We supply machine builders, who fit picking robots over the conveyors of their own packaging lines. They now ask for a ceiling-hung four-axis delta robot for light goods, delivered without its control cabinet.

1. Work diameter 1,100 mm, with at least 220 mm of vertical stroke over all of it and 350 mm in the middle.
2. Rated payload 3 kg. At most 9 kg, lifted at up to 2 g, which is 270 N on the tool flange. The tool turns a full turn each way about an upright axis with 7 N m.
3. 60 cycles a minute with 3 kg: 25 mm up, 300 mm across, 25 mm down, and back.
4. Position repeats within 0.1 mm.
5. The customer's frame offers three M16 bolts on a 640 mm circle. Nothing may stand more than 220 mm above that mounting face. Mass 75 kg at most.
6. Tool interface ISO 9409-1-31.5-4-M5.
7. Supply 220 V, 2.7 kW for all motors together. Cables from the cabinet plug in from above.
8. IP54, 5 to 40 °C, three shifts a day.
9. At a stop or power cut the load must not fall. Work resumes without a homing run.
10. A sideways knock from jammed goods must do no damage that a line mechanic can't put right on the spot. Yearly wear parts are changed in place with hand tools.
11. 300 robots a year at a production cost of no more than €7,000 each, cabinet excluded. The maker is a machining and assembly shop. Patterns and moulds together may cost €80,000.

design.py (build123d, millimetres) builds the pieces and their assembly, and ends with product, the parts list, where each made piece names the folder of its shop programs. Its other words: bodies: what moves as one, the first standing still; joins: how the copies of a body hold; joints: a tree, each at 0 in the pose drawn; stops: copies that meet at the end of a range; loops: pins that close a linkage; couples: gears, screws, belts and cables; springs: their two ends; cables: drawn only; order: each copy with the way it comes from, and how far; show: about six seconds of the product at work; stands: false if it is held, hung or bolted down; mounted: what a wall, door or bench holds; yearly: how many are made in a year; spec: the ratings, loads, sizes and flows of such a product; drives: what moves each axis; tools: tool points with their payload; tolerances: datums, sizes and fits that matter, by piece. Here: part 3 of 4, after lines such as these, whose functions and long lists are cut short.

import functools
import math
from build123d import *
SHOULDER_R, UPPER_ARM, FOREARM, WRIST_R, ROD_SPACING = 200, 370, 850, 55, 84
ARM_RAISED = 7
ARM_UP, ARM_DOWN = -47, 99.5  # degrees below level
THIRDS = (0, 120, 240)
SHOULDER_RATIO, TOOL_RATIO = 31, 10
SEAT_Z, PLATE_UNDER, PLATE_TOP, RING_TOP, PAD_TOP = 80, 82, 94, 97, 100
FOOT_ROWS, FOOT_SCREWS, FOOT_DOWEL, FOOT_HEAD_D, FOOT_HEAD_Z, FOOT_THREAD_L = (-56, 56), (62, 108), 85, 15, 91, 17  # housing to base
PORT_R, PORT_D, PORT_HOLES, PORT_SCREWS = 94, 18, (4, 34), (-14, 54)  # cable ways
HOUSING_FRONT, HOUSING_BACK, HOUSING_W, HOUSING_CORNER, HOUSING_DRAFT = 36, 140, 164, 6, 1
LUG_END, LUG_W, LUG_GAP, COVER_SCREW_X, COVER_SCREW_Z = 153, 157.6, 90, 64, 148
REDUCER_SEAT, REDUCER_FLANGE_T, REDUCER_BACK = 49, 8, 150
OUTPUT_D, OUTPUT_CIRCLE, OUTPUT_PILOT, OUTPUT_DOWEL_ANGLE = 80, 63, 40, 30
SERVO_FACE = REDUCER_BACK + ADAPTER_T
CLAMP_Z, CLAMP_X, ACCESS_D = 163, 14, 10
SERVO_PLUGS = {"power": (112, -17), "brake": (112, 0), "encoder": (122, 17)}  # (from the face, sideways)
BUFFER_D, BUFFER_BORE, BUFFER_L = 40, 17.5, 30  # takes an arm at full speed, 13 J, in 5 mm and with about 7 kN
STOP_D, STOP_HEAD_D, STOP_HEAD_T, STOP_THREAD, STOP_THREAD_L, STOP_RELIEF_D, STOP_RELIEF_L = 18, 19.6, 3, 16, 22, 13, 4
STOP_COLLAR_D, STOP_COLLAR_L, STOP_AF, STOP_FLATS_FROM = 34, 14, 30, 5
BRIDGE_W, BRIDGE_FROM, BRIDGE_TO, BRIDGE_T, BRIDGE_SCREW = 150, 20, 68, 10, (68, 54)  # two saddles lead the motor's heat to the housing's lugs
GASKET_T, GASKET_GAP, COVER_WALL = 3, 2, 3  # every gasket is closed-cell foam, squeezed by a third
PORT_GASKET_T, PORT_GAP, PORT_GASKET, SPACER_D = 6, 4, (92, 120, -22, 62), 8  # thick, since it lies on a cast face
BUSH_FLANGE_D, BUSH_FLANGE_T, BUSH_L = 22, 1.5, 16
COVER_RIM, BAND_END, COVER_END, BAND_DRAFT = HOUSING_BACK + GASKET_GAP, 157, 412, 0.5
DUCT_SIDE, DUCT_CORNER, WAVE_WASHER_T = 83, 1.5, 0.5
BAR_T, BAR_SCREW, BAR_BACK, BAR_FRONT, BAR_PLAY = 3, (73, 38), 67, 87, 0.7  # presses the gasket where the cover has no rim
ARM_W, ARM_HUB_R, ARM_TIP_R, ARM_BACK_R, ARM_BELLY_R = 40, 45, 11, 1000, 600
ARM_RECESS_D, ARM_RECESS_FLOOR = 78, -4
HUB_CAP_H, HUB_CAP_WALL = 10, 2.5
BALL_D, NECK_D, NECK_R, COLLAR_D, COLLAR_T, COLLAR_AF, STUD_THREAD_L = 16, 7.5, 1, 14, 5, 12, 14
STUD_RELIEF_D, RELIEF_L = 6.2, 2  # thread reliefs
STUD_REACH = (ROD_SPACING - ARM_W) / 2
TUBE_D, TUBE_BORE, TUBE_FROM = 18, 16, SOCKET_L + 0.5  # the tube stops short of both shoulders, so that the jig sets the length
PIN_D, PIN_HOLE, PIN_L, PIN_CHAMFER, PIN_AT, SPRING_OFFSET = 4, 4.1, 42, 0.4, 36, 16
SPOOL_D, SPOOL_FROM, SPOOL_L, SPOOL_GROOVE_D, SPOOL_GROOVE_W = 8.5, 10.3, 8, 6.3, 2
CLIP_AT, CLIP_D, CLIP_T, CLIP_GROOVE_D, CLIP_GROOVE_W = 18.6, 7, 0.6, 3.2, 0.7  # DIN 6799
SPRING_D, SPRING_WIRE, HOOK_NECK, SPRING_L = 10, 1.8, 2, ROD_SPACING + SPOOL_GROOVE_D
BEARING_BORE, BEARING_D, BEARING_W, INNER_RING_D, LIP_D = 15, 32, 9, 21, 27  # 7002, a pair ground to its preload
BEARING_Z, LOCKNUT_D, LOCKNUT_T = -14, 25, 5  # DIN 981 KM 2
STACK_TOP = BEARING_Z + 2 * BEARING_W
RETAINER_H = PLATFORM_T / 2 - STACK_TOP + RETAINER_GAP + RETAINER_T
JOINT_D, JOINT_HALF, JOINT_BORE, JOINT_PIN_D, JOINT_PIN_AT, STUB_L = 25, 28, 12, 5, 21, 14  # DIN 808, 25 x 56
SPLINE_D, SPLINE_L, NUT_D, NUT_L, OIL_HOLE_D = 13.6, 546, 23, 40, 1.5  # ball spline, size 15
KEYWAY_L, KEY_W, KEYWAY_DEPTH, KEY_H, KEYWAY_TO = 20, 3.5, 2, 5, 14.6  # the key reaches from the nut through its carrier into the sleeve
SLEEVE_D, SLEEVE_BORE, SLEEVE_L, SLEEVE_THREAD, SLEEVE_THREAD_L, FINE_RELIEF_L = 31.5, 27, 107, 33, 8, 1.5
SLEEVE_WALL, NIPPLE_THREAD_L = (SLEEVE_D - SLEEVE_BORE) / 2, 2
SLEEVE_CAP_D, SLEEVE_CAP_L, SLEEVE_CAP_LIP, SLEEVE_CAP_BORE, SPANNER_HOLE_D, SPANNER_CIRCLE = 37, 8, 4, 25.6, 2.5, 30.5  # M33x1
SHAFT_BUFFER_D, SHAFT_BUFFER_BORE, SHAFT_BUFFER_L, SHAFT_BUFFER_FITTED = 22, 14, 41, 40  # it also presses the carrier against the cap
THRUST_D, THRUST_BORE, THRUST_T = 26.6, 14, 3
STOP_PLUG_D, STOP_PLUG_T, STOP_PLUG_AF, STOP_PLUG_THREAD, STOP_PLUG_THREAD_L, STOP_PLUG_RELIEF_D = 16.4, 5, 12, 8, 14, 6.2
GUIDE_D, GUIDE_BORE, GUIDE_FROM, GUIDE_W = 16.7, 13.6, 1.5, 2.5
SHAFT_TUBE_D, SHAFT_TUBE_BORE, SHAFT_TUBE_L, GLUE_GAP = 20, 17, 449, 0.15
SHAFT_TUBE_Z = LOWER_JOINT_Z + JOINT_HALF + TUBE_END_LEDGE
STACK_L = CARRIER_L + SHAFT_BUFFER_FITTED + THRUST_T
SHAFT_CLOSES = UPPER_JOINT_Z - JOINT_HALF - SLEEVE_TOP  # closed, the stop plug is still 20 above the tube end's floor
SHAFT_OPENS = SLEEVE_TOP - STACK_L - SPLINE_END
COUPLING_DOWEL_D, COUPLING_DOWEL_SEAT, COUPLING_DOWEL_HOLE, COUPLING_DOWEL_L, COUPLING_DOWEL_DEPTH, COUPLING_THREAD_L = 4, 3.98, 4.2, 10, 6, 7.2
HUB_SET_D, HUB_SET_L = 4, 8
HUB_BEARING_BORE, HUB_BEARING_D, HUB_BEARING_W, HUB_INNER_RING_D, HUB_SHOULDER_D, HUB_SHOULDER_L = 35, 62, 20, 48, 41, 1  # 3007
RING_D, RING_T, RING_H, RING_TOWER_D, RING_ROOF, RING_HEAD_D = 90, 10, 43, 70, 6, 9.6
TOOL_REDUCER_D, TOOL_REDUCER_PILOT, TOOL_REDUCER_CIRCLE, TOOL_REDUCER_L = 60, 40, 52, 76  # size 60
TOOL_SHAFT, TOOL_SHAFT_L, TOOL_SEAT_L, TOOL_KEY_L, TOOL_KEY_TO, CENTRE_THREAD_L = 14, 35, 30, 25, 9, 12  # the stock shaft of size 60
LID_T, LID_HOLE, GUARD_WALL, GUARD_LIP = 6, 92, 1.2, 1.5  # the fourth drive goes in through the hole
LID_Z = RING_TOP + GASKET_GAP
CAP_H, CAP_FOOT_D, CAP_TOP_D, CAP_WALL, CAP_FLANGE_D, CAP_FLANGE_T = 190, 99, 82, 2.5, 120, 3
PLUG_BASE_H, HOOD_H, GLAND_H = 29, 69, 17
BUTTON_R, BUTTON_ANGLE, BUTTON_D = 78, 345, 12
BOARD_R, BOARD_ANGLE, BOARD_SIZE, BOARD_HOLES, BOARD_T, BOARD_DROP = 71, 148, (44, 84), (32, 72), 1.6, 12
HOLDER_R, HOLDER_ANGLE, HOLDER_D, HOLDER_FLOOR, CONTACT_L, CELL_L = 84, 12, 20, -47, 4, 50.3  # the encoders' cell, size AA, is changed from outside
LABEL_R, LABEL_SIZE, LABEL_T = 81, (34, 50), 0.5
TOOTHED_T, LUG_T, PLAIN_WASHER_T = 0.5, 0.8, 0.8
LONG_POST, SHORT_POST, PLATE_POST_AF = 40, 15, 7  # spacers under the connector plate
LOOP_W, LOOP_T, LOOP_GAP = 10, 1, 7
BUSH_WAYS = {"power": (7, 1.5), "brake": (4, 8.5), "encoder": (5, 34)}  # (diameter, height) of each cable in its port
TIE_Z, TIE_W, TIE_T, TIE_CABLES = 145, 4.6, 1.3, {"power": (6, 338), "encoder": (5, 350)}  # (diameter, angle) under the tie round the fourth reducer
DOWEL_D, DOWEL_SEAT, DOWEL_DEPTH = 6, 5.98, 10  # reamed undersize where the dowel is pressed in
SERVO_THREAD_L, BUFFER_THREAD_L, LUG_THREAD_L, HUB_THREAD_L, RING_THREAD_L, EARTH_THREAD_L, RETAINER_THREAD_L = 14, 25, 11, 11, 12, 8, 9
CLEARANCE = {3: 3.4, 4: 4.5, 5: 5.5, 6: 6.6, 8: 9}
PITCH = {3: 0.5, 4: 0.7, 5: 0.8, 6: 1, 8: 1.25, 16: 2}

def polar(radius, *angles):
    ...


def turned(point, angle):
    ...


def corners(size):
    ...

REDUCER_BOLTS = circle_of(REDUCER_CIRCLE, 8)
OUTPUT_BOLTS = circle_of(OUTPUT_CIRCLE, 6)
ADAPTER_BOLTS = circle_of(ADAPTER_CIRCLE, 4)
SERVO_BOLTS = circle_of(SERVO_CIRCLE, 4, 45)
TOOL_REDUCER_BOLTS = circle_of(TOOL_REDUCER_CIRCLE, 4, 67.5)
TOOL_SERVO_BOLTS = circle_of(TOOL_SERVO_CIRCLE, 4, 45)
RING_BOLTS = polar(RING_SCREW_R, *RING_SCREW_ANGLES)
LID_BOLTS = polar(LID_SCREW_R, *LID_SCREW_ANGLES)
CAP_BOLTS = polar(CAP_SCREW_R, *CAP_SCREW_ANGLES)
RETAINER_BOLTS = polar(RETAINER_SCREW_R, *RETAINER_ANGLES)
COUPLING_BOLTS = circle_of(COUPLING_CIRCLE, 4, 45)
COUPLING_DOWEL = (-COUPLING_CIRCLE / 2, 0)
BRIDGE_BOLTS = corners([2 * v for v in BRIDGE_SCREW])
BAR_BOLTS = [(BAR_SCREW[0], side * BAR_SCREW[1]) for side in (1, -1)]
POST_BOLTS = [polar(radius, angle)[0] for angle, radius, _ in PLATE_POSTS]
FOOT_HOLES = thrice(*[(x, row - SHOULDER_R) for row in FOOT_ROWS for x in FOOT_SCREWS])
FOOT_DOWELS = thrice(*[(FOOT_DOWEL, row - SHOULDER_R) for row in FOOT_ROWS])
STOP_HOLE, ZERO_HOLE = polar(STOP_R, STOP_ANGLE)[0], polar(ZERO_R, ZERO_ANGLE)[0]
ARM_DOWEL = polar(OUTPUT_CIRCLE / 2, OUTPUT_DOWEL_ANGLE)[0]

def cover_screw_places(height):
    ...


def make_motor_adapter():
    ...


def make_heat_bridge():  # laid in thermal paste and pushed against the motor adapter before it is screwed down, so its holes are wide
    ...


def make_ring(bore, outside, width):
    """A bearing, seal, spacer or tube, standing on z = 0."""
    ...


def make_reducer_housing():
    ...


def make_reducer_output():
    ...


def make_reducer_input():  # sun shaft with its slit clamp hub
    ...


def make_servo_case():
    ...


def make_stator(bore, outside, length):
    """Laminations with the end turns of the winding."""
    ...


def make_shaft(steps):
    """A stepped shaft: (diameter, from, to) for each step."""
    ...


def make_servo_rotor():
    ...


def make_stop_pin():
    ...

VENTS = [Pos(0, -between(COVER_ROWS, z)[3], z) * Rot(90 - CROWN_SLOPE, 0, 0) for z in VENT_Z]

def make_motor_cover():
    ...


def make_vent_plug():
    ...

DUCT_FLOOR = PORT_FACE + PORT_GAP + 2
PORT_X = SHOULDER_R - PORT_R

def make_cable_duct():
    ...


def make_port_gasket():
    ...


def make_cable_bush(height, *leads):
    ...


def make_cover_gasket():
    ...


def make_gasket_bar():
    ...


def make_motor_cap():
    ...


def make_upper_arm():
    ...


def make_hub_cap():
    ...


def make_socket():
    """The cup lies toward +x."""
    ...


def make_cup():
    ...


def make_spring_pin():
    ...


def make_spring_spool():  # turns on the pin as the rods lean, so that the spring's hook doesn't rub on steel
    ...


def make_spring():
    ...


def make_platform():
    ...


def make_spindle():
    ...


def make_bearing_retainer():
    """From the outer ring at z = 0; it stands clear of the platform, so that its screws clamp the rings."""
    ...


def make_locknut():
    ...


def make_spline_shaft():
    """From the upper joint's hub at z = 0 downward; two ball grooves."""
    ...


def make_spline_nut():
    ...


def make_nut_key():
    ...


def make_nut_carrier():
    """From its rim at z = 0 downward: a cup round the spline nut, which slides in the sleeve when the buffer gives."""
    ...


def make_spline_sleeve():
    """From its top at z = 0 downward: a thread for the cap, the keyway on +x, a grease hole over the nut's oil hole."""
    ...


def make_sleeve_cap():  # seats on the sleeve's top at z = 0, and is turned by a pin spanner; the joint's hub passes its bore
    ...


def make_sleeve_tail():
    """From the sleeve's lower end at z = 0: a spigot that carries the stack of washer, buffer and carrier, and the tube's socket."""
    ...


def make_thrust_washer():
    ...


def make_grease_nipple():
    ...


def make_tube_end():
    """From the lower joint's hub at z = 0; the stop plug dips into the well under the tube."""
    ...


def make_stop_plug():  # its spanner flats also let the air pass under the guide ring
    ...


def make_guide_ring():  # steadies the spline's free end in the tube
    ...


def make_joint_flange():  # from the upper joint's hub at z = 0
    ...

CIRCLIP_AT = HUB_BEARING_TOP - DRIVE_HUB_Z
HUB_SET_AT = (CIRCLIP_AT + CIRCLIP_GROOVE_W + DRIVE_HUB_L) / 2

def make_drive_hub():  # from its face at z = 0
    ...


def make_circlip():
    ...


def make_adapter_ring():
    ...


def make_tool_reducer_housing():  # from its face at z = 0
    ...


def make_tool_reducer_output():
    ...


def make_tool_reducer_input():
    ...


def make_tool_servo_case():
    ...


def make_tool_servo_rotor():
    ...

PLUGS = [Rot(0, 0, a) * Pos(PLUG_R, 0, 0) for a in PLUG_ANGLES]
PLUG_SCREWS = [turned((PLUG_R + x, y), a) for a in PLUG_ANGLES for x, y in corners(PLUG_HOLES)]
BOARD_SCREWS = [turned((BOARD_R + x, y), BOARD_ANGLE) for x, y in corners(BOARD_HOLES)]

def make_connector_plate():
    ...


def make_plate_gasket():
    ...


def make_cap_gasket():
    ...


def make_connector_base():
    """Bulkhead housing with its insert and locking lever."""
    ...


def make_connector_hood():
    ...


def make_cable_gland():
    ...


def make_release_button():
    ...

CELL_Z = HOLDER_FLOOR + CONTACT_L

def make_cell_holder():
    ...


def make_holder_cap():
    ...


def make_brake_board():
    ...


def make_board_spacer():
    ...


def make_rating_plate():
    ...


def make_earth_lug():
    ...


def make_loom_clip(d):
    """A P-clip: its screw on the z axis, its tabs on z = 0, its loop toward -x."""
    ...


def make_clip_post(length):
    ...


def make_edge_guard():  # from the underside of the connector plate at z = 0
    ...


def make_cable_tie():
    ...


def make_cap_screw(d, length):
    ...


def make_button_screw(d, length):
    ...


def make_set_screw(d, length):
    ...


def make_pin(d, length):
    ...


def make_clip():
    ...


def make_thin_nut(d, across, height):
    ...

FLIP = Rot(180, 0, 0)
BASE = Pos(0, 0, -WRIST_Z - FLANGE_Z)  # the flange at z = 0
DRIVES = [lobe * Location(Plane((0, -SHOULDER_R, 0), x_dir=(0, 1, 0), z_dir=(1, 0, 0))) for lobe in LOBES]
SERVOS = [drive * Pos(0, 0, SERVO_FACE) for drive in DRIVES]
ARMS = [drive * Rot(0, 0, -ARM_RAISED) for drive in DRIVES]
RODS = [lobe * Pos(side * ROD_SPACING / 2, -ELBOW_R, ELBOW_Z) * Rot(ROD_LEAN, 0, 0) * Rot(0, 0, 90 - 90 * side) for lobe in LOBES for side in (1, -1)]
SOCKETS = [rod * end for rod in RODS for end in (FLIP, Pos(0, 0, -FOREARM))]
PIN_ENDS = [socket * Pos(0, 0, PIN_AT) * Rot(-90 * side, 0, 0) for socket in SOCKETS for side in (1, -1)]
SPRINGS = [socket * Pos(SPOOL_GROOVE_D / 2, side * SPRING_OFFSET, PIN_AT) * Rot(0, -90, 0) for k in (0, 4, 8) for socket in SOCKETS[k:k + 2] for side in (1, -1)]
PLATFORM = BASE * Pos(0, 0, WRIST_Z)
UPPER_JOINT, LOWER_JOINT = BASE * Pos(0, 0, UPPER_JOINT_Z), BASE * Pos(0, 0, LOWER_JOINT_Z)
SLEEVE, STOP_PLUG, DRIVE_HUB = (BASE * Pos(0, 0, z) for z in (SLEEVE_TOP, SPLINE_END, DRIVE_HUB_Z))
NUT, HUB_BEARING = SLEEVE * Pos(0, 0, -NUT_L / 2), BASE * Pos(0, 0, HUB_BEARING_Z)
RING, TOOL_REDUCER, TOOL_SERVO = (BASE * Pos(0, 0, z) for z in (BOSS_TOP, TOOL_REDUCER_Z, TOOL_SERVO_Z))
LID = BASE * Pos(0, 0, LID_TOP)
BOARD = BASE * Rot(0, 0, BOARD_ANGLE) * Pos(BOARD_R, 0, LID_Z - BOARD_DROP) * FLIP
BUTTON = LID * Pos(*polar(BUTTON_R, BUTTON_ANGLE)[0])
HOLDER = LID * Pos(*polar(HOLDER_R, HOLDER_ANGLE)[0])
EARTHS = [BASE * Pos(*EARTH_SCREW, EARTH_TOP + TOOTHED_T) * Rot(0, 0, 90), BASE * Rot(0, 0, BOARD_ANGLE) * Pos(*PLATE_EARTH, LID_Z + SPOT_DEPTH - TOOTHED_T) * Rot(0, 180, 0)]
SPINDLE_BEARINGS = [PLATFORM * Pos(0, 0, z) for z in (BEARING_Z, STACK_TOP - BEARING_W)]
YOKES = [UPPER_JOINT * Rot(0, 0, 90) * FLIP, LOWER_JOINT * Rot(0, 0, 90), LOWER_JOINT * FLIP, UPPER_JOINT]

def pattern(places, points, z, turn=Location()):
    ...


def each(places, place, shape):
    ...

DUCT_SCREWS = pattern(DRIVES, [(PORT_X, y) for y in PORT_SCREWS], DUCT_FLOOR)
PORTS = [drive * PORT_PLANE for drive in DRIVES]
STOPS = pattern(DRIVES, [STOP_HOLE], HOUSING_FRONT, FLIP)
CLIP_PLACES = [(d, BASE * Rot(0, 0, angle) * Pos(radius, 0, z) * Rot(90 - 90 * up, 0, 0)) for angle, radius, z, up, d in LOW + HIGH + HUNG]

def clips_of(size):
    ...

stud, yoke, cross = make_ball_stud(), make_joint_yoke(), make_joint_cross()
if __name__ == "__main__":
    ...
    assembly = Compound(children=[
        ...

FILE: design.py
        *each(pattern([BASE], FOOT_DOWELS, SEAT_Z - DOWEL_DEPTH), Pos(), make_pin(DOWEL_D, 20)),  # Housing dowel
        *each(pattern([BASE], FOOT_HOLES, FOOT_HEAD_Z), Pos(), make_cap_screw(8, 25)),  # Housing screw
        *each(STOPS, Pos(), make_stop_pin()),  # Stop pin
        *each(STOPS, Pos(0, 0, STOP_COLLAR_L), make_ring(BUFFER_BORE, BUFFER_D, BUFFER_L)),  # Buffer
        *each(DRIVES, Pos(), make_reducer_housing()),  # Reducer housing
        *each(DRIVES, Pos(0, 0, 27), make_ring(OUTPUT_D + 0.06, 100, 8)),  # Reducer lip seal
        *each(pattern(DRIVES, [(0, 0)], 37) + pattern(DRIVES, [(0, 0)], 56), Pos(), make_ring(OUTPUT_D + 0.06, 100, 10)),  # Reducer output bearing
        *each(DRIVES, Pos(0, 0, 130), make_ring(25, 47, 12)),  # Reducer input bearing
        *each(ARMS, Pos(), make_reducer_output()),  # Reducer output
        *each(DRIVES, Pos(), make_reducer_input()),  # Reducer input
        *each(DRIVES, Pos(CLAMP_X, -6, CLAMP_Z) * Rot(90, 0, 0), make_cap_screw(5, 16)),  # Clamp screw
        *each(pattern(DRIVES, REDUCER_BOLTS, REDUCER_SEAT + REDUCER_FLANGE_T), Pos(), make_cap_screw(5, 20)),  # Reducer screw
        *each(DRIVES, Pos(0, 0, REDUCER_BACK), make_motor_adapter()),  # Motor adapter
        *each(pattern(SERVOS, ADAPTER_BOLTS, 0), Pos(), make_cap_screw(6, 45)),  # Adapter screw
        *each(SERVOS, Pos(), make_servo_case()),  # Servo case
        *each(SERVOS, Pos(0, 0, 32), make_stator(41, 72, 50)),  # Servo stator
        *each(SERVOS, Pos(), make_servo_rotor()),  # Servo rotor
        *each(SERVOS, Pos(0, 0, 2), make_ring(20, 47, 14)),  # Servo front bearing
        *each(SERVOS, Pos(0, 0, 98), make_ring(15, 35, 11)),  # Servo rear bearing
        *each(SERVOS, Pos(0, 0, 116), make_ring(15.4, 68, 28)),  # Servo brake
        *each(SERVOS, Pos(0, 0, 150), make_ring(9.4, 46, 20)),  # Servo encoder
        *each(pattern(SERVOS, SERVO_BOLTS, 8), Pos(), make_cap_screw(6, 20)),  # Servo screw
        *each([d * Rot(0, 0, a) for d in DRIVES for a in (0, 180)], Pos(0, 0, LUG_END), make_heat_bridge()),  # Heat bridge
        *each(pattern(DRIVES, BRIDGE_BOLTS, LUG_END + BRIDGE_T), Pos(), make_cap_screw(5, 20)),  # Bridge screw
        *each(DRIVES, Pos(), make_cable_duct()),  # Cable duct
        *each(PORTS, Pos(), make_port_gasket()),  # Port gasket
        *each(pattern(PORTS, [(PORT_X, y) for y in PORT_SCREWS], 0), Pos(), make_ring(CLEARANCE[4], SPACER_D, PORT_GAP)),  # Duct spacer
        *each(DRIVES, Pos(PORT_X, PORT_HOLES[0], DUCT_FLOOR), make_cable_bush(PORT_HOLES[0], "power", "brake")),  # Power bush
        *each(DRIVES, Pos(PORT_X, PORT_HOLES[1], DUCT_FLOOR), make_cable_bush(PORT_HOLES[1], "encoder")),  # Cable bush
        *each(DUCT_SCREWS, Pos(), make_ring(4.3, 9, WAVE_WASHER_T)),  # Duct washer
        *each(DUCT_SCREWS, Pos(0, 0, WAVE_WASHER_T), make_cap_screw(4, 14)),  # Duct screw
        *each(DRIVES, Pos(0, 0, HOUSING_BACK), make_cover_gasket()),  # Cover gasket
        *each(DRIVES, Pos(0, 0, COVER_RIM), make_gasket_bar()),  # Gasket bar

        *each(pattern(DRIVES, BAR_BOLTS, COVER_RIM + BAR_T), Pos(), make_cap_screw(4, 14)),  # Bar screw
        *each(DRIVES, Pos(), make_motor_cover()),  # Motor cover
        *each([d * p for d in DRIVES for p in cover_screw_places(HOUSING_W / 2 - 0.03)], Pos(), make_button_screw(4, 12)),  # Cover screw
        *each([d * vent for d in DRIVES for vent in VENTS], Pos(), make_vent_plug()),  # Vent plug
        *each(ARMS, Pos(), make_upper_arm()),  # Upper arm
        *each(pattern(ARMS, [ARM_DOWEL], ARM_W / 2 + DOWEL_DEPTH), FLIP, make_pin(DOWEL_D, 20)),  # Arm dowel
        *each(pattern(ARMS, OUTPUT_BOLTS, ARM_RECESS_FLOOR), FLIP, make_cap_screw(6, 35)),  # Arm screw
        *each(ARMS, Pos(0, 0, -ARM_W / 2) * FLIP, make_hub_cap()),  # Hub cap
        *each(ARMS, Pos(0, 0, ARM_RECESS_FLOOR - HUB_CAP_WALL) * FLIP, make_cap_screw(4, 12)),  # Hub cap screw
        *[arm * side * Pos(-UPPER_ARM, 0, ROD_SPACING / 2) * stud for arm in ARMS for side in (Pos(), FLIP)],  # Ball stud
        *[PLATFORM * Rot(0, 0, a) * Pos(side * ROD_SPACING / 2, -WRIST_R, 0) * Rot(0, 90 * side, 0) * stud for a in THIRDS for side in (1, -1)],  # Ball stud
        *each(RODS, Pos(0, 0, TUBE_FROM - FOREARM), make_ring(TUBE_BORE, TUBE_D, FOREARM - 2 * TUBE_FROM)),  # Forearm tube
        *each(SOCKETS, Pos(), make_socket()),  # Socket
        *each(SOCKETS, Rot(0, 90, 0), make_cup()),  # Cup
        *each(SOCKETS, Pos(0, 0, PIN_AT) * Rot(90, 0, 0), make_spring_pin()),  # Spring pin
        *each(PIN_ENDS, Pos(0, 0, SPOOL_FROM), make_spring_spool()),  # Spring spool
        *each(PIN_ENDS, Pos(0, 0, CLIP_AT + (CLIP_GROOVE_W - CLIP_T) / 2), make_clip()),  # Spool clip
        *each(SPRINGS, Pos(), make_spring()),  # Spring
        PLATFORM * make_platform(),  # Platform-1
        *each(SPINDLE_BEARINGS, Pos(), make_ring(INNER_RING_D, BEARING_D, BEARING_W)),  # Spindle bearing outer
        *each(SPINDLE_BEARINGS, Pos(), make_ring(BEARING_BORE, INNER_RING_D, BEARING_W)),  # Spindle bearing inner
        PLATFORM * Pos(0, 0, STACK_TOP) * make_bearing_retainer(),  # Bearing retainer-1
        *each(pattern([PLATFORM], RETAINER_BOLTS, STACK_TOP + RETAINER_H), Pos(), make_button_screw(3, 12)),  # Retainer screw
        PLATFORM * make_spindle(),  # Tool flange spindle-1
        PLATFORM * Pos(0, 0, STACK_TOP) * make_locknut(),  # Locknut-1
        DRIVE_HUB * make_drive_hub(),  # Drive hub-1
        DRIVE_HUB * Pos(*COUPLING_DOWEL, -COUPLING_DOWEL_L / 2) * make_pin(COUPLING_DOWEL_D, COUPLING_DOWEL_L),  # Hub dowel-1
        HUB_BEARING * make_ring(HUB_INNER_RING_D, HUB_BEARING_D, HUB_BEARING_W),  # Hub bearing outer-1
        HUB_BEARING * make_ring(HUB_BEARING_BORE, HUB_INNER_RING_D, HUB_BEARING_W),  # Hub bearing inner-1
        DRIVE_HUB * Pos(0, 0, CIRCLIP_AT) * make_circlip(),  # Hub circlip-1
        DRIVE_HUB * Pos(TOOL_KEY_TO + HUB_SET_L, 0, HUB_SET_AT) * Rot(0, 90, 0) * make_set_screw(HUB_SET_D, HUB_SET_L),  # Hub set screw-1
        UPPER_JOINT * Pos(0, 0, JOINT_HALF) * make_joint_flange(),  # Joint flange-1
        *each(pattern([UPPER_JOINT], COUPLING_BOLTS, JOINT_HALF), FLIP, make_cap_screw(4, 12)),  # Flange screw
        *each(YOKES, Pos(), yoke),  # Joint yoke
        *each([UPPER_JOINT, LOWER_JOINT], Pos(), cross),  # Joint cross
        *each(YOKES, Pos(-12, 0, JOINT_PIN_AT) * Rot(0, 90, 0), make_pin(JOINT_PIN_D, 24)),  # Joint pin
        UPPER_JOINT * Pos(0, 0, -JOINT_HALF) * make_spline_shaft(),  # Spline shaft-1
        STOP_PLUG * make_stop_plug(),  # Stop plug-1
        STOP_PLUG * Pos(0, 0, -GUIDE_FROM - GUIDE_W) * make_guide_ring(),  # Guide ring-1
        SLEEVE * make_spline_nut(),  # Spline nut-1
        SLEEVE * make_nut_carrier(),  # Nut carrier-1
        NUT * Pos(NUT_D / 2 - KEYWAY_DEPTH, 0, 0) * make_nut_key(),  # Nut key-1
        NUT * Pos(-SLEEVE_D / 2, 0, 0) * Rot(0, -90, 0) * make_grease_nipple(),  # Grease nipple-1
        SLEEVE * Pos(0, 0, -STACK_L) * make_thrust_washer(),  # Thrust washer-1
        SLEEVE * Pos(0, 0, THRUST_T - STACK_L) * make_ring(SHAFT_BUFFER_BORE, SHAFT_BUFFER_D, SHAFT_BUFFER_L),  # Shaft buffer-1
        SLEEVE * make_spline_sleeve(),  # Spline sleeve-1
        SLEEVE * make_sleeve_cap(),  # Sleeve cap-1
        SLEEVE * Pos(0, 0, -SLEEVE_L) * make_sleeve_tail(),  # Sleeve tail-1
        BASE * Pos(0, 0, SHAFT_TUBE_Z) * make_ring(SHAFT_TUBE_BORE, SHAFT_TUBE_D, SHAFT_TUBE_L),  # Shaft tube-1
        LOWER_JOINT * Pos(0, 0, JOINT_HALF) * make_tube_end(),  # Tube end-1
        RING * make_adapter_ring(),  # Adapter ring-1
        *each(pattern([RING], RING_BOLTS, RING_T), Pos(), make_cap_screw(5, 20)),  # Ring screw
        *each(pattern([RING], TOOL_REDUCER_BOLTS, RING_H - RING_ROOF), FLIP, make_cap_screw(5, 16)),  # Tool reducer screw
        TOOL_REDUCER * make_tool_reducer_housing(),  # Tool reducer housing-1
        TOOL_REDUCER * make_tool_reducer_output(),  # Tool reducer output-1
        TOOL_REDUCER * make_tool_reducer_input(),  # Tool reducer input-1
        TOOL_REDUCER * Pos(0, -TOOL_SHAFT / 2 - 5, 54) * Rot(90, 0, 0) * make_set_screw(5, 5),  # Input set screw-1
        TOOL_SERVO * make_tool_servo_case(),  # Tool servo case-1
        TOOL_SERVO * Pos(0, 0, 21) * make_stator(32, 54, 34),  # Tool servo stator-1
        TOOL_SERVO * make_tool_servo_rotor(),  # Tool servo rotor-1
        TOOL_SERVO * Pos(0, 0, 1) * make_ring(15, 35, 11),  # Tool servo front bearing-1
        TOOL_SERVO * Pos(0, 0, 64) * make_ring(12, 28, 8),  # Tool servo rear bearing-1
        TOOL_SERVO * Pos(0, 0, 76) * make_ring(8.4, 44, 17),  # Tool servo encoder-1
        *each(pattern([TOOL_SERVO], TOOL_SERVO_BOLTS, 7), Pos(), make_cap_screw(4, 16)),  # Tool servo screw
        *each(EARTHS, Pos(0, 0, -TOOTHED_T), make_ring(4.3, 8, TOOTHED_T)),  # Earth toothed washer
        *each(EARTHS, Pos(), make_earth_lug()),  # Earth lug
        *each(EARTHS, Pos(0, 0, LUG_T), make_ring(4.3, 9, PLAIN_WASHER_T)),  # Earth plain washer
        *each(EARTHS, Pos(0, 0, LUG_T + PLAIN_WASHER_T), make_ring(4.3, 9, WAVE_WASHER_T)),  # Earth washer
        *each(EARTHS, Pos(0, 0, LUG_T + PLAIN_WASHER_T + WAVE_WASHER_T), make_cap_screw(4, 8)),  # Earth screw
        *each(pattern([BASE], LID_BOLTS, RING_TOP) + pattern([LID], CAP_BOLTS, 0) + pattern(DRIVES, BAR_BOLTS, HOUSING_BACK), Pos(), make_ring(CLEARANCE[5], SPACER_D, GASKET_GAP)),  # Gasket spacer
        BASE * Pos(0, 0, RING_TOP) * make_plate_gasket(),  # Plate gasket-1
        BASE * Pos(0, 0, LID_Z) * make_connector_plate(),  # Connector plate-1
        *each(pattern([LID], LID_BOLTS, 0), Pos(), make_cap_screw(5, 20)),  # Plate screw
        *each([LID * plug for plug in PLUGS], Pos(), make_connector_base()),  # Connector base
        *each([LID * plug for plug in PLUGS], Pos(0, 0, PLUG_BASE_H), make_connector_hood()),  # Connector hood
        *each([LID * plug for plug in PLUGS], Pos(0, 0, PLUG_BASE_H + HOOD_H), make_cable_gland()),  # Cable gland
        *each(pattern([LID], PLUG_SCREWS, 4), Pos(), make_cap_screw(4, 10)),  # Top screw
        *each(pattern([LID], CAP_BOLTS, GASKET_GAP + CAP_FLANGE_T), Pos(), make_cap_screw(4, 10)),  # Top screw
        BUTTON * make_release_button(),  # Brake release button-1
        BUTTON * Pos(0, 0, -LID_T) * FLIP * make_thin_nut(BUTTON_D, 18, 6),  # Button nut-1
        HOLDER * make_cell_holder(),  # Cell holder-1
        HOLDER * Pos(0, 0, -LID_T) * FLIP * make_thin_nut(HOLDER_D, 24, 4),  # Holder nut-1
        HOLDER * Pos(0, 0, HOLDER_FLOOR) * make_ring(6.8, 8, CONTACT_L),  # Holder spring-1
        HOLDER * Pos(0, 0, CELL_Z) * make_shaft([(14.3, 0, CELL_L - 1.2), (5.1, CELL_L - 1.2, CELL_L)]),  # Encoder cell-1
        HOLDER * make_holder_cap(),  # Holder cap-1
        *each(pattern([BASE], BOARD_SCREWS, LID_Z), FLIP, make_board_spacer()),  # Board spacer
        BOARD * make_brake_board(),  # Brake board-1
        *each(pattern([BOARD], corners(BOARD_HOLES), BOARD_T), Pos(), make_cap_screw(3, 6)),  # Board screw
        LID * Rot(0, 0, BOARD_ANGLE) * Pos(LABEL_R, 0, 0) * make_rating_plate(),  # Rating plate-1
        *each(pattern([BASE], POST_BOLTS[::2], LID_Z), FLIP, make_clip_post(LONG_POST)),  # Clip post
        BASE * Pos(*POST_BOLTS[1], LID_Z) * FLIP * make_clip_post(SHORT_POST),  # Short clip post-1
        *each(pattern([LID], POST_BOLTS, 0), Pos(), make_cap_screw(4, 12)),  # Post screw
        *each(clips_of(5), Pos(), make_loom_clip(5)),  # Loom clip 5
        *each(clips_of(10), Pos(), make_loom_clip(10)),  # Loom clip 10
        *each(clips_of(11), Pos(), make_loom_clip(11)),  # Loom clip 11
        *each(clips_of(14), Pos(), make_loom_clip(14)),  # Loom clip 14
        *each(clips_of(17), Pos(), make_loom_clip(17)),  # Loom clip 17
        *each([place for _, place in CLIP_PLACES], Pos(0, 0, 2 * LOOP_T), make_cap_screw(4, 10)),  # Clip screw
        BASE * Pos(0, 0, LID_Z) * make_edge_guard(),  # Edge guard-1
        BASE * Pos(0, 0, TIE_Z) * make_cable_tie(),  # Cable tie-1
        LID * make_cap_gasket(),  # Cap gasket-1
        LID * Pos(0, 0, GASKET_GAP) * make_motor_cap(),  # Motor cap-1
    ])


# ================================================================ Product

def spot(place, x=0, y=0, z=0):
    return [round(v, 4) for v in (place * Pos(x, y, z)).position]


def way(place, x=0, y=0, z=1):
    return [round(v, 6) for v in (place * Pos(x, y, z)).position - place.position]


def named(piece, count=1, group=0):
    """The copies of a piece that belong to one arm, rod or end."""
    return [f"{piece}-{group * count + n + 1}" for n in range(count)]


def made(material, finish):
    return {"material": material, "finish": finish}


def bought(name, finish, grams, **more):
    return {"bought": name, "finish": finish, "grams": grams, **more}


def standard(name, finish="stainless steel"):
    return {"bought": name, "finish": finish}


def tapped(d, points, z0, z1):
    return [{"male": False, "d": d, "pitch": PITCH[d], "from": [x, y, z0], "to": [x, y, z1]} for x, y in points]


def thread(male, d, pitch, start, end):
    return [{"male": male, "d": d, "pitch": pitch, "from": list(start), "to": list(end)}]


def put(copies, direction=(0, 0, 1), travel=60):
    return {"put": copies, "from": list(direction), "travel": travel}


DARK, WHITE, BLACK, ANODISED, BRIGHT = "#3f4156 paint", "#dcdce6 plastic", "#191a22 paint", "#191a22 anodised", "aluminium"
BAR, STRONG = "aluminium 6061-T6", "aluminium 7075-T6"
CASTING = "aluminium A356"  # solution treated and aged to T6 before it is machined
STUD_STEEL = "stainless steel 420"  # bar as sold quenched and tempered, QT800
MADE = {
    "Base": made(CASTING, DARK), "Drive housing": made(CASTING, DARK), "Motor adapter": made(BAR, BRIGHT), "Adapter ring": made(BAR, BRIGHT),
    "Motor cover": made("ABS", WHITE), "Cable duct": made("ABS", WHITE), "Motor cap": made("ABS", WHITE), "Hub cap": made("ABS", "#3f4156 plastic"),
    "Cover gasket": made("foam", "light grey rubber"), "Plate gasket": made("foam", "black rubber"), "Cap gasket": made("foam", "black rubber"),
    "Connector plate": made("aluminium 5052-H32", DARK), "Rating plate": made("aluminium 5052-H32", BRIGHT), "Brake board": made("FR4", "green plastic"),
    "Upper arm": made(STRONG, ANODISED), "Platform": made(STRONG, ANODISED), "Ball stud": made(STUD_STEEL, "stainless steel"),
    "Socket": made(BAR, BRIGHT), "Cup": made("acetal (POM)", "black plastic"), "Spring pin": made("stainless steel 303", "stainless steel"),
    "Tool flange spindle": made("stainless steel 303", "stainless steel"),
    "Bearing retainer": made(BAR, BRIGHT), "Drive hub": made("stainless steel 303", "stainless steel"), "Joint flange": made("stainless steel 303", "stainless steel"),
    "Spline sleeve": made(BAR, ANODISED), "Tube end": made(STRONG, BRIGHT), "Stop plug": made("alloy steel 42CrMo4", "blackened steel"),
    "Stop pin": made("alloy steel 42CrMo4", "blackened steel"), "Spring spool": made("acetal (POM)", "black plastic"), "Port gasket": made("foam", "black rubber"),
    "Sleeve cap": made(STRONG, ANODISED), "Sleeve tail": made(BAR, ANODISED), "Thrust washer": made("stainless spring steel 301", "stainless steel"),
    "Heat bridge": made(BAR, BRIGHT), "Gasket bar": made("aluminium 5052-H32", BRIGHT), "Nut carrier": made(STRONG, BRIGHT),
}
REDUCER = "planetary reducer, size 110, two stages 31:1, flange output on its own bearings, 3 arcmin"
SERVO = "AC servo motor 750 W 220 V, 80 mm, 2.39 N m, 3000 rpm, with thermal protector, 24 V brake 3.2 N m and 23-bit absolute encoder"
TOOL_GEAR = "planetary reducer, size 60, 10:1, keyed 14 mm shaft, 35 long from the face, with an M5 centre hole, on its own bearings, 3 arcmin"
TOOL_MOTOR = "AC servo motor 400 W 220 V, 60 mm, 1.27 N m, 3000 rpm, with thermal protector and 23-bit absolute encoder"
JOINT = "universal joint DIN 808, 25 x 56, needle bearings, 45 degrees"
SPLINE = "ball spline, size 15, with one sealed nut 23 x 40, 31 N m, and machined ends"
HUB_BALLS = "double-row angular contact ball bearing 3007-2RS, 35 x 62 x 20"
CONNECTOR = "heavy-duty connector, size 6B, 20 poles + PE, 500 V 16 A, coded, IP65, with hood and gland"
SPINDLE_BEARING = "angular contact ball bearing 7002 AC, 15 x 32 x 9, sealed, from a pair matched back to back with light preload"
CELL_HOLDER = "panel holder for one AA cell, 20 mm, with contact spring, nut and sealed screw cap, IP65"
CARBON = "#23263a plastic"
BOUGHT = {
    "Reducer housing": bought(REDUCER, "blackened steel", 3200, threads=tapped(6, ADAPTER_BOLTS, REDUCER_BACK, REDUCER_BACK - 16)),
    "Reducer output": bought(REDUCER, "steel", 2600, threads=tapped(6, OUTPUT_BOLTS, ARM_W / 2, ARM_W / 2 + 14)),
    "Reducer input": bought(REDUCER, "steel", 430, threads=thread(False, 5, PITCH[5], (CLAMP_X, 0.75, CLAMP_Z), (CLAMP_X, 14, CLAMP_Z))),
    "Reducer output bearing": bought(REDUCER, "steel", 170), "Reducer input bearing": bought(REDUCER, "steel", 80), "Reducer lip seal": bought(REDUCER, "black plastic", 35),
    "Servo case": bought(SERVO, BLACK, 900), "Servo stator": bought(SERVO, "copper", 1050), "Servo rotor": bought(SERVO, "steel", 720),
    "Servo front bearing": bought(SERVO, "steel", 105), "Servo rear bearing": bought(SERVO, "steel", 45),
    "Servo brake": bought(SERVO, "blackened steel", 520), "Servo encoder": bought(SERVO, "green plastic", 60),
    "Tool reducer housing": bought(TOOL_GEAR, BRIGHT, 680, threads=tapped(5, TOOL_REDUCER_BOLTS, 0, 12) + tapped(4, TOOL_SERVO_BOLTS, TOOL_REDUCER_L, TOOL_REDUCER_L - 12)),
    "Tool reducer output": bought(TOOL_GEAR, "steel", 240, threads=tapped(5, [(0, 0)], -TOOL_SHAFT_L, CENTRE_THREAD_L - TOOL_SHAFT_L)),
    "Tool reducer input": bought(TOOL_GEAR, "steel", 85, threads=thread(False, 5, PITCH[5], (0, -13.6, 54), (0, -TOOL_SHAFT / 2, 54))),
    "Tool servo case": bought(TOOL_MOTOR, BLACK, 370), "Tool servo stator": bought(TOOL_MOTOR, "copper", 480), "Tool servo rotor": bought(TOOL_MOTOR, "steel", 320),
    "Tool servo front bearing": bought(TOOL_MOTOR, "steel", 45), "Tool servo rear bearing": bought(TOOL_MOTOR, "steel", 22), "Tool servo encoder": bought(TOOL_MOTOR, "green plastic", 55),
    "Joint yoke": bought(JOINT, "steel", 50), "Joint cross": bought(JOINT, "steel", 17),
    "Spline shaft": bought(SPLINE, "steel", 615, threads=tapped(STOP_PLUG_THREAD, [(0, 0)], -SPLINE_L, STOP_PLUG_THREAD_L + 2 - SPLINE_L)), "Spline nut": bought(SPLINE, "steel", 70),
    "Nut key": bought("bright key steel 3.5 x 5, cut to length", "steel", 2.3),
    "Guide ring": bought("split piston guide ring, PTFE with bronze, 2.5 x 1.55, for a 17 mm bore", "brown plastic", 0.6, material="PTFE", flexible=True),
    "Shaft buffer": bought("polyurethane tube 22 x 14, 95 Shore A, cut to length", "black rubber", 11, material="TPU"),
    "Hub bearing outer": bought(HUB_BALLS, "steel", 135), "Hub bearing inner": bought(HUB_BALLS, "steel", 95),
    "Hub circlip": bought("circlip DIN 471 35 x 1.5", "blackened steel", 4, material="spring steel", flexible=True),
    "Forearm tube": bought("carbon fibre tube 18 x 16, cut to length", CARBON, 58, material="carbon fibre"),
    "Shaft tube": bought("carbon fibre tube 20 x 17, half of its plies lengthwise and half at 45 degrees, cut to length", CARBON, 61, material="carbon fibre"),
    "Buffer": bought("polyurethane tube 40 x 17.5, 90 Shore A, cut to length", "black rubber", 36, material="TPU"),
    "Power bush": bought("slit strain-relief bush for an 18 mm hole, 16 long, for a 7 and a 4 mm cable", "black rubber", 4, material="TPE"),
    "Cable bush": bought("slit strain-relief bush for an 18 mm hole, 16 long, for a 5 mm cable", "black rubber", 5, material="TPE"),
    **{f"Loom clip {d}": bought(f"nylon P-clip for a {d} mm bundle, 10 wide, for M4", "black plastic", 0.4 + d / 20, material="PA6") for d in sorted({d for d, _ in CLIP_PLACES})},
    **{piece: bought(f"hexagon spacer M4x{length}, female at both ends", "brass", 0.25 * length, threads=tapped(4, [(0, 0)], 0, length))
       for piece, length in (("Clip post", LONG_POST), ("Short clip post", SHORT_POST))},
    "Edge guard": bought("edge protection strip for a 6 mm panel, cut to length", "black rubber", 4, material="TPE"),
    "Cable tie": bought("cable tie 4.6 x 250", "black plastic", 1.4, material="PA6", flexible=True),
    "Gasket spacer": bought("aluminium spacer for M5, 8 x 2", BRIGHT, 0.15),
    "Duct spacer": bought("aluminium spacer for M4, 8 x 4", BRIGHT, 0.4),  # picked from 3 to 5 long, to bring the duct's rim level with the housing's back
    "Vent plug": bought("snap-in membrane vent plug for a 20 mm hole, IP65", "grey plastic", 5, material="TPE"),
    "Locknut": bought("bearing nut DIN 981 KM 2, M15x1, with thread lock", "stainless steel", 10, threads=thread(False, BEARING_BORE, 1, (0, 0, 0), (0, 0, LOCKNUT_T))),
    "Grease nipple": bought("grease nipple DIN 3405, M3", "brass", 0.6, threads=thread(True, 3, PITCH[3], (0, 0, 0), (0, 0, -NIPPLE_THREAD_L))),
    "Spring": bought("extension spring with two hooks, stainless, 1.8 x 10, free length 78.5, 5.5 N/mm, initial tension 25 N: 90 N as fitted", "stainless steel", 17),
    "Joint pin": bought("coiled spring pin ISO 8750 5x24, carbon steel, zinc flake, 15 kN in double shear", "zinc steel", 3),
    "Connector base": bought(CONNECTOR, "#4a4e66 paint", 190), "Connector hood": bought(CONNECTOR, "#4a4e66 paint", 210), "Cable gland": bought(CONNECTOR, "chrome", 45),
    "Brake release button": bought("push button 12 mm, momentary, IP65, 24 V 3 A", "stainless steel", 12, threads=thread(True, BUTTON_D, 1, (0, 0, 0), (0, 0, -16))),
    "Board spacer": bought("hexagon spacer M3x12, male and female, with thread lock", "brass", 2, threads=thread(True, 3, PITCH[3], (0, 0, 0), (0, 0, -5)) + tapped(3, [(0, 0)], BOARD_DROP, BOARD_DROP - 7)),
    "Earth lug": bought("ring terminal M4 for the earth wire", "brass", 1), "Earth toothed washer": bought("serrated lock washer DIN 6798 A 4.3", "stainless steel", 0.15),
    "Cell holder": bought(CELL_HOLDER, "black plastic", 12, threads=thread(True, HOLDER_D, 1, (0, 0, 0), (0, 0, -16)) + thread(True, HOLDER_D, 1, (0, 0, 2), (0, 0, 6.5))),
    "Holder nut": bought(CELL_HOLDER, "black plastic", 1, threads=thread(False, HOLDER_D, 1, (0, 0, 0), (0, 0, 4))),
    "Holder cap": bought(CELL_HOLDER, "black plastic", 4, threads=thread(False, HOLDER_D, 1, (0, 0, 2), (0, 0, 7))),
    "Holder spring": bought(CELL_HOLDER, "stainless steel", 0.3),  # 9 long when free
    "Encoder cell": bought("primary cell ER14505, 3.6 V, size AA", "grey plastic", 18),
    "Spindle bearing outer": bought(SPINDLE_BEARING, "steel", 20), "Spindle bearing inner": bought(SPINDLE_BEARING, "steel", 11),
    "Button nut": standard("ISO4035 M12x1"), "Duct washer": standard("DIN137 M4"), "Earth washer": standard("DIN137 M4"), "Earth plain washer": standard("ISO7089 M4"),
    "Housing dowel": standard("ISO2338 6x20"), "Arm dowel": standard("ISO2338 6x20"), "Hub dowel": standard("ISO2338 4x10"), "Spool clip": standard("DIN6799 3.2"),
    "Hub set screw": standard(f"ISO4026 M{HUB_SET_D}x{HUB_SET_L} 45H with thread lock", "blackened steel"),
    **{piece: standard(f"ISO4762 {size} 12.9, zinc flake, with thread lock", "zinc steel") for piece, size in {
        "Housing screw": "M8x25", "Reducer screw": "M5x20", "Clamp screw": "M5x16", "Adapter screw": "M6x45", "Servo screw": "M6x20", "Arm screw": "M6x35",
        "Ring screw": "M5x20", "Tool reducer screw": "M5x16", "Plate screw": "M5x20", "Tool servo screw": "M4x16", "Bridge screw": "M5x20", "Flange screw": "M4x12"}.items()},
    **{piece: standard(f"{size} with thread lock") for piece, size in {
        "Retainer screw": "ISO7380 M3x12 10.9", "Bar screw": "ISO4762 M4x14", "Earth screw": "ISO4762 M4x8", "Input set screw": "ISO4026 M5x5"}.items()},
    **{piece: standard(f"{size} with nylon patch") for piece, size in {  # on plastics; the patch also seals the thread
        "Duct screw": "ISO4762 M4x14", "Hub cap screw": "ISO4762 M4x12", "Top screw": "ISO4762 M4x10", "Board screw": "ISO4762 M3x6", "Cover screw": "ISO7380 M4x12",
        "Post screw": "ISO4762 M4x12", "Clip screw": "ISO4762 M4x10"}.items()},
}
# Stop pins, ball studs, stop plug and sleeve cap go in with thread lock, which is not among the joins
MADE["Stop pin"]["threads"] = thread(True, STOP_THREAD, PITCH[STOP_THREAD], (0, 0, -STOP_RELIEF_L), (0, 0, -STOP_THREAD_L))
MADE["Drive housing"]["threads"] = tapped(STOP_THREAD, [STOP_HOLE], HOUSING_FRONT, HOUSING_FRONT + BUFFER_THREAD_L)
MADE["Spline sleeve"]["threads"] = thread(True, SLEEVE_THREAD, 1, (0, 0, 0), (0, 0, -SLEEVE_THREAD_L))
MADE["Sleeve cap"]["threads"] = thread(False, SLEEVE_THREAD, 1, (0, 0, -SLEEVE_CAP_L), (0, 0, -FINE_RELIEF_L))
MADE["Stop plug"]["threads"] = thread(True, STOP_PLUG_THREAD, PITCH[STOP_PLUG_THREAD], (0, 0, RELIEF_L), (0, 0, STOP_PLUG_THREAD_L))
MADE["Ball stud"]["threads"] = thread(True, 8, PITCH[8], (0, 0, -STUD_REACH - RELIEF_L), (0, 0, -STUD_REACH - STUD_THREAD_L))
MADE["Upper arm"]["threads"] = tapped(8, [(-UPPER_ARM, 0)], -ARM_W / 2, ARM_W / 2)
MADE["Platform"]["threads"] = [thread(False, 8, PITCH[8], (*turned((-ARM_W / 2, -WRIST_R), a), 0), (*turned((ARM_W / 2, -WRIST_R), a), 0))[0] for a in THIRDS]

bodies = {"frame": ["Base-1"]}
joins, joints, loops, couples, drives, springs, order = [], [], [], [], [], [], [{"put": ["Base-1"]}]

for k, (drive, arm) in enumerate(zip(DRIVES, ARMS)):
    n, axis, back = k + 1, way(drive), way(drive, z=-1)

    def own(piece, count=1):
        return named(piece, count, k)

    bodies[f"arm {n}"] = own("Upper arm") + own("Reducer output") + own("Arm dowel") + own("Arm screw", 6) + own("Hub cap") + own("Hub cap screw") + own("Ball stud", 2)
    bodies[f"rotor {n}"] = own("Servo rotor") + own("Reducer input") + own("Clamp screw")
    # the controller keeps the platform in a cylinder of 1100 from 635 to 885 below the shoulders, and a cone down to 670 at 1035
    joints += [{"name": f"shoulder {n}", "type": "hinge", "on": "frame", "moves": f"arm {n}", "at": spot(drive), "axis": axis, "range": [ARM_UP + ARM_RAISED, ARM_DOWN + ARM_RAISED],
                "after": {f"shoulder {m}": 37 for m in (1, 2, 3) if m != n}},
               {"name": f"rotor {n}", "type": "hinge", "on": "frame", "moves": f"rotor {n}", "at": spot(drive, z=SERVO_FACE), "axis": axis}]
    couples.append({"follows": f"rotor {n}", "drive": f"shoulder {n}", "ratio": SHOULDER_RATIO, "between": own("Reducer input") + own("Reducer output"), "unit": True})
    drives.append({"joint": f"shoulder {n}", "by": own("Servo stator") + own("Servo rotor"), "rated": 70, "peak": 210, "speed": 580, "brake": True})
    joins += [own("Reducer input") + own("Servo rotor") + ["clamp"], own("Port gasket") + own("Cable duct") + ["glue"], own("Cover gasket") + own("Drive housing") + ["glue"]]
    joins += [[bush, "Base-1", "snap"] for bush in own("Power bush") + own("Cable bush")]
    joins += [[dowel, *own("Drive housing"), "press"] for dowel in own("Housing dowel", 2)] + [[plug, *own("Motor cover"), "snap"] for plug in own("Vent plug", 2)]
    reducer = own("Reducer housing") + own("Reducer lip seal") + [f"Reducer output bearing-{n + m}" for m in (0, 3)] + own("Reducer input bearing") + own("Reducer output") + own("Reducer input")
    servo = [f"Servo {part}-{n}" for part in ("case", "stator", "rotor", "front bearing", "rear bearing", "brake", "encoder")]
    order += [{"group": f"housing {n}", "steps": [{"put": own("Drive housing")}, put(own("Housing dowel", 2)), put(own("Stop pin"), back), put(own("Buffer"), back)]},
              put([f"@housing {n}"], (0, 0, -1), 200), put(own("Housing screw", 4)),
              {"group": f"drive {n}", "steps": [{"put": reducer}, put(own("Arm dowel"), back), put(own("Motor adapter"), axis), put(own("Adapter screw", 4), axis), put(servo, axis), put(own("Servo screw", 4), axis, 200),
                                                 put(own("Clamp screw"), way(drive, 0, -1, 0), 80)]},
              put([f"@drive {n}"], axis, 200), put(own("Reducer screw", 8), axis, 330),
              {"group": f"duct {n}", "steps": [{"put": own("Cable duct")}, put(own("Port gasket"), back), put(own("Duct spacer", 2), back)]},
              put([f"@duct {n}"], axis, 340), put(own("Duct washer", 2), axis, 340), put(own("Duct screw", 2), axis, 340), put(own("Power bush") + own("Cable bush"), axis, 340),
              {"group": f"upper arm {n}", "steps": [{"put": own("Upper arm")}, put([f"Ball stud-{2 * k + 1}"], axis), put([f"Ball stud-{2 * k + 2}"], back)]},
              {"put": [f"@upper arm {n}"], "path": [way(drive, z=-19), way(drive, -250, 0, 0)]}, put(own("Arm screw", 6), back), put(own("Hub cap"), back), put(own("Hub cap screw"), back)]

bodies["platform"] = ["Platform-1", "Bearing retainer-1"] + named("Ball stud", 6, 1) + named("Spindle bearing outer", 2) + named("Retainer screw", 3)
bodies["tool rotor"] = ["Tool servo rotor-1", "Tool reducer input-1", "Input set screw-1"]
bodies["tool drive"] = ["Tool reducer output-1", "Drive hub-1", "Hub dowel-1", "Hub bearing inner-1", "Hub circlip-1", "Hub set screw-1", "Joint flange-1", "Joint yoke-4", "Joint pin-4"] + named("Flange screw", 4)
bodies["upper cross"], bodies["lower cross"] = ["Joint cross-1"], ["Joint cross-2"]
bodies["spline"] = ["Spline shaft-1", "Joint yoke-1", "Joint pin-1", "Stop plug-1", "Guide ring-1"]
bodies["shaft tube"] = ["Shaft tube-1", "Spline sleeve-1", "Sleeve cap-1", "Sleeve tail-1", "Grease nipple-1", "Tube end-1", "Joint yoke-2", "Joint pin-2",
                        "Spline nut-1", "Nut carrier-1", "Nut key-1", "Shaft buffer-1", "Thrust washer-1"]  # carrier and washer move only in the overtravel
bodies["spindle"] = ["Tool flange spindle-1", "Locknut-1", "Joint yoke-3", "Joint pin-3"] + named("Spindle bearing inner", 2)

rod_steps = []
for k, rod in enumerate(RODS):
    name, outward = f"rod {k + 1}", way(rod, 1, 0, 0)
    sockets, cups, pins, tube = named("Socket", 2, k), named("Cup", 2, k), named("Spring pin", 2, k), f"Forearm tube-{k + 1}"
    spools, clips = named("Spring spool", 4, k), named("Spool clip", 4, k)
    bodies[name] = [tube] + sockets + cups + pins + spools + clips  # the spools turn on their pins with the hooks
    joints.append({"name": f"elbow {k + 1}", "type": "ball", "on": f"arm {k // 2 + 1}", "moves": name, "at": spot(rod), "axis": outward})
    if k:
        loops.append({"between": [name, "platform"], "type": "ball", "at": spot(rod, z=-FOREARM), "axis": outward})
    else:
        joints.append({"name": "wrist", "type": "ball", "on": name, "moves": "platform", "at": spot(rod, z=-FOREARM), "axis": outward})
    for socket, cup, pin in zip(sockets, cups, pins):
        joins += [[socket, tube, "glue"], [cup, socket, "snap"], [pin, socket, "glue"]]
    rod_steps += [{"group": name, "steps": [{"put": [tube]}, put(sockets[:1], way(rod)), put(sockets[1:], way(rod, z=-1)), put(cups, way(rod, -1, 0, 0)), put(pins, way(rod, 0, 1, 0)),
                                            *[put([spool], way(end), 15) for spool, end in zip(spools, PIN_ENDS[4 * k:])], put(clips, way(rod, -1, 0, 0), 10)]},
                  put([f"@{name}"], outward, 15)]
# Each pair of rods is set on its balls, and its springs are then pulled over the spools with a spring hook
for k, spring in enumerate(SPRINGS):
    bodies[f"rod {k // 4 * 2 + 1}"].append(f"Spring-{k + 1}")
    springs.append({"copy": f"Spring-{k + 1}", "from": [f"rod {k // 4 * 2 + 1}", spot(spring)], "to": [f"rod {k // 4 * 2 + 2}", spot(spring, z=SPRING_L)]})
    rod_steps.append(put([f"Spring-{k + 1}"], way(RODS[k // 4 * 2], z=-1 if k % 4 < 2 else 1), 30))

UPRIGHT, ACROSS, DEEP = [0, 0, 1], [1, 0, 0], [0, 1, 0]
joints += [
    {"name": "tool", "type": "hinge", "on": "frame", "moves": "tool drive", "at": spot(TOOL_REDUCER), "axis": UPRIGHT, "range": [-360, 360]},
    {"name": "tool rotor", "type": "hinge", "on": "frame", "moves": "tool rotor", "at": spot(TOOL_SERVO), "axis": UPRIGHT},
    {"name": "upper cross", "type": "hinge", "on": "tool drive", "moves": "upper cross", "at": spot(UPPER_JOINT), "axis": ACROSS, "range": [-45, 45]},
    {"name": "shaft swing", "type": "hinge", "on": "upper cross", "moves": "spline", "at": spot(UPPER_JOINT), "axis": DEEP, "range": [-45, 45]},
    {"name": "telescope", "type": "slide", "on": "spline", "moves": "shaft tube", "at": spot(NUT), "axis": [0, 0, -1], "range": [-SHAFT_CLOSES, SHAFT_OPENS]},
    {"name": "lower cross", "type": "hinge", "on": "shaft tube", "moves": "lower cross", "at": spot(LOWER_JOINT), "axis": DEEP, "range": [-45, 45]},
    {"name": "spindle swing", "type": "hinge", "on": "lower cross", "moves": "spindle", "at": spot(LOWER_JOINT), "axis": ACROSS, "range": [-45, 45]},
]
loops += [{"between": ["platform", "spindle"], "at": spot(bearing, z=BEARING_W / 2), "axis": UPRIGHT} for bearing in SPINDLE_BEARINGS]
couples.append({"follows": "tool rotor", "drive": "tool", "ratio": TOOL_RATIO, "between": ["Tool reducer input-1", "Tool reducer output-1"], "unit": True})
drives.append({"joint": "tool", "by": ["Tool servo stator-1", "Tool servo rotor-1"], "rated": 7, "peak": 12, "speed": 1800})  # the servo drive limits it to what the shaft bears
joins += [["Sleeve tail-1", "Spline sleeve-1", "glue"], ["Shaft tube-1", "Sleeve tail-1", "glue"], ["Shaft tube-1", "Tube end-1", "glue"], ["Rating plate-1", "Connector plate-1", "glue"]]
joins += [[f"Joint pin-{n}", f"Joint yoke-{n}", "press"] for n in (1, 2, 3, 4)] + [["Hub dowel-1", "Drive hub-1", "press"]]
joins += [["Spline nut-1", "Nut carrier-1", "glue"], ["Hub bearing inner-1", "Drive hub-1", "press"], ["Edge guard-1", "Connector plate-1", "snap"], ["Cable tie-1", "Tool reducer housing-1", "tie"]]

FROM_BELOW = (0, 0, -1)
EARTH_STACK = ("toothed washer", "lug", "plain washer", "washer", "screw")
CLIPS = [f"Loom clip {d}-{clips_of(d).index(place) + 1}" for d, place in CLIP_PLACES]
CLIP_SCREWS = named("Clip screw", len(CLIPS))
order += [
    put(CLIPS[:6], travel=110), put(CLIP_SCREWS[:6], travel=110), *[put([f"Earth {part}-1"]) for part in EARTH_STACK],
    put(["Plate gasket-1"], travel=200), put(named("Gasket spacer", 6)),
    {"group": "top", "steps": [
        {"put": ["Connector plate-1"]}, put(["Rating plate-1"]), *[put([f"Connector base-{n}", f"Connector hood-{n}", f"Cable gland-{n}"]) for n in (1, 2)], put(named("Top screw", 8), travel=130),
        put(["Brake release button-1"]), put(["Button nut-1"], FROM_BELOW), put(["Cell holder-1", "Holder spring-1"]), put(["Holder nut-1"], FROM_BELOW), *[put([f"Earth {part}-2"], FROM_BELOW) for part in EARTH_STACK],
        put(named("Board spacer", 4), FROM_BELOW), put(["Brake board-1"], FROM_BELOW), put(named("Board screw", 4), FROM_BELOW),
        put(named("Clip post", 2) + ["Short clip post-1"], FROM_BELOW), put(named("Post screw", 3), travel=130), put(CLIPS[6:], FROM_BELOW), put(CLIP_SCREWS[6:], FROM_BELOW)]},
    put(["@top"], travel=100), put(named("Plate screw", 6)),
    {"group": "fourth drive", "steps": [
        {"put": [f"Tool reducer {part}-1" for part in ("housing", "output", "input")]}, put(["Adapter ring-1"], FROM_BELOW), put(named("Tool reducer screw", 4), FROM_BELOW),
        put([f"Tool servo {part}-1" for part in ("case", "stator", "rotor", "front bearing", "rear bearing", "encoder")]), put(named("Tool servo screw", 4), travel=130),
        put(["Input set screw-1"], (0, -1, 0)),
        {"group": "hub", "steps": [{"put": ["Drive hub-1"]}, put(["Hub dowel-1"], FROM_BELOW), put(["Hub bearing outer-1", "Hub bearing inner-1"]), {"put": ["Hub circlip-1"], "in_place": "opened"}]},
        put(["@hub"], FROM_BELOW)]},
    put(["@fourth drive"], travel=180), put(named("Ring screw", 4), travel=240), put(["Hub set screw-1"], ACROSS, 30),
    {"put": ["Edge guard-1"], "in_place": "opened"}, {"put": ["Cable tie-1"], "in_place": "tied"},
    put(["Cap gasket-1"], travel=200), put(named("Gasket spacer", 10)[6:]),
    put(["Motor cap-1"], travel=200), put(named("Top screw", 4, 2), travel=200), put(["Encoder cell-1"]), put(["Holder cap-1"]),
    *[step for k, drive in enumerate(DRIVES) for step in (
        put(named("Cover gasket", 1, k), way(drive), 240), put(named("Gasket spacer", 2, 5 + k), way(drive), 240),
        put(named("Gasket bar", 1, k), way(drive), 240), put(named("Bar screw", 2, k), way(drive), 240),
        *[put([bridge], way(drive, 0, side, 0)) for bridge, side in zip(named("Heat bridge", 2, k), (1, -1))], put(named("Bridge screw", 4, k), way(drive), 240),
        {"group": f"cover {k + 1}", "steps": [{"put": named("Motor cover", 1, k)}, put(named("Vent plug", 2, k), way(drive * VENTS[0]))]}, put([f"@cover {k + 1}"], way(drive), 240),
        put(named("Cover screw", 2, 2 * k)), put(named("Cover screw", 2, 2 * k + 1), FROM_BELOW))],
    {"group": "shaft", "steps": [
        {"put": ["Spline sleeve-1"]}, put(["Sleeve tail-1"], FROM_BELOW), *[put([copy], travel=100) for copy in ("Thrust washer-1", "Shaft buffer-1")],
        {"group": "spline", "steps": [{"put": ["Spline shaft-1", "Spline nut-1"]}, put(["Nut carrier-1"], FROM_BELOW, 560), put(["Nut key-1"], ACROSS)]}, put(["@spline"], travel=570),
        put(["Sleeve cap-1"]), put(["Grease nipple-1"], (-1, 0, 0)), put(["Stop plug-1"], FROM_BELOW), {"put": ["Guide ring-1"], "in_place": "opened"},
        put(["Shaft tube-1"], FROM_BELOW, 460), put(["Tube end-1"], FROM_BELOW),  # cured in the jig that clocks the two cross holes to SHAFT_PHASE
        put(["Joint yoke-2", "Joint cross-2", "Joint yoke-3"], FROM_BELOW), put(["Joint pin-2"], DEEP), put(["Joint yoke-1", "Joint cross-1", "Joint yoke-4"]),
        put(["Joint pin-1"], DEEP), put(["Joint flange-1"]), put(["Joint pin-4"], ACROSS)]},
    put(["@shaft"], FROM_BELOW, 120), put(named("Flange screw", 4), FROM_BELOW, 100),
    {"group": "platform", "steps": [
        {"put": ["Platform-1"]}, *[put([f"Spindle bearing outer-{n}", f"Spindle bearing inner-{n}"]) for n in (1, 2)],
        put(["Tool flange spindle-1"], FROM_BELOW), put(["Locknut-1"]), put(["Bearing retainer-1"]), put(named("Retainer screw", 3)),
        *[put([f"Ball stud-{k + 7}"], way(rod, 1, 0, 0), 16) for k, rod in enumerate(RODS)]]},
    put(["@platform"], FROM_BELOW), put(["Joint pin-3"], ACROSS, 28), *rod_steps,
]


def cable(d, finish, stops):
    """A cable on the frame. A stop is a point with its heading, or a bare point, where the cable heads from the one before to the one after."""
    points = [stop[0] if len(stop) == 2 else stop for stop in stops]
    chords = [Vector(b) - Vector(a) for a, b in zip([points[0], *points], [*points[1:], points[-1]])]
    headings = [(Vector(stop[1]) if len(stop) == 2 else chord).normalized() for stop, chord in zip(stops, chords)]
    return {"d": d, "finish": finish, "through": [["frame", point, [round(v, 3) for v in heading]] for point, heading in zip(points, headings)]}


def round_hub(stations, out=0, up=0):
    """Points round the boss of the fourth drive: (angle, radius, height) each, and the cable's place in its bundle."""
    return [spot(BASE, *polar(radius + out, angle)[0], z + up) for angle, radius, z in stations]


def through(clip, out, up, sense=1):
    """Straight through a clip's loop, so far out and up from its middle; anticlockwise, or with sense -1 clockwise."""
    angle, radius, z, side, d = clip
    loop = BASE * Rot(0, 0, angle) * Pos(radius - LOOP_GAP - d / 2 + out, 0, z + side * (LOOP_T + d / 2) + up)
    return [(spot(loop, y=end * sense * LOOP_W / 2), way(loop, 0, sense, 0)) for end in (-1, 1)]


def contact(plug, x, y, sense=-1):
    """Down from a contact of the power (0) or signal (1) connector, or with sense 1 up into it."""
    return [(spot(LID * PLUGS[plug], x, y, -LID_T - 5), [0, 0, sense])]


def from_board(at, bend, then):
    """Down from a plug on the brake board, in a bend of that radius toward the stops that follow."""
    start, first = Vector(spot(BOARD, *at, BOARD_T + BOARD_PLUG_H)), then[0][0] if len(then[0]) == 2 else then[0]
    ahead = Vector(first[0] - start.X, first[1] - start.Y).normalized()
    return [(spot(Pos(start)), FROM_BELOW), (spot(Pos(start + ahead * bend), z=-bend), tuple(ahead)), *then]


def to_servo(k, lead):
    """Through the port's bush, the duct and the wing of the cover to a plug of the servo."""
    (along, side), height = SERVO_PLUGS[lead], BUSH_WAYS[lead][1]
    plug, ahead = SERVO_FACE + along, way(DRIVES[k])
    bush = [(spot(DRIVES[k], PORT_X, height, z), ahead) for z in (DUCT_FLOOR - BUSH_L - 4, DUCT_FLOOR + BUSH_FLANGE_T + 1)]
    return bush + [spot(DRIVES[k], *p) for p in ((PORT_X - 2, height, 150), (76, (height + side) / 2, 225), (50, side, plug - 20), (50, side, plug))]
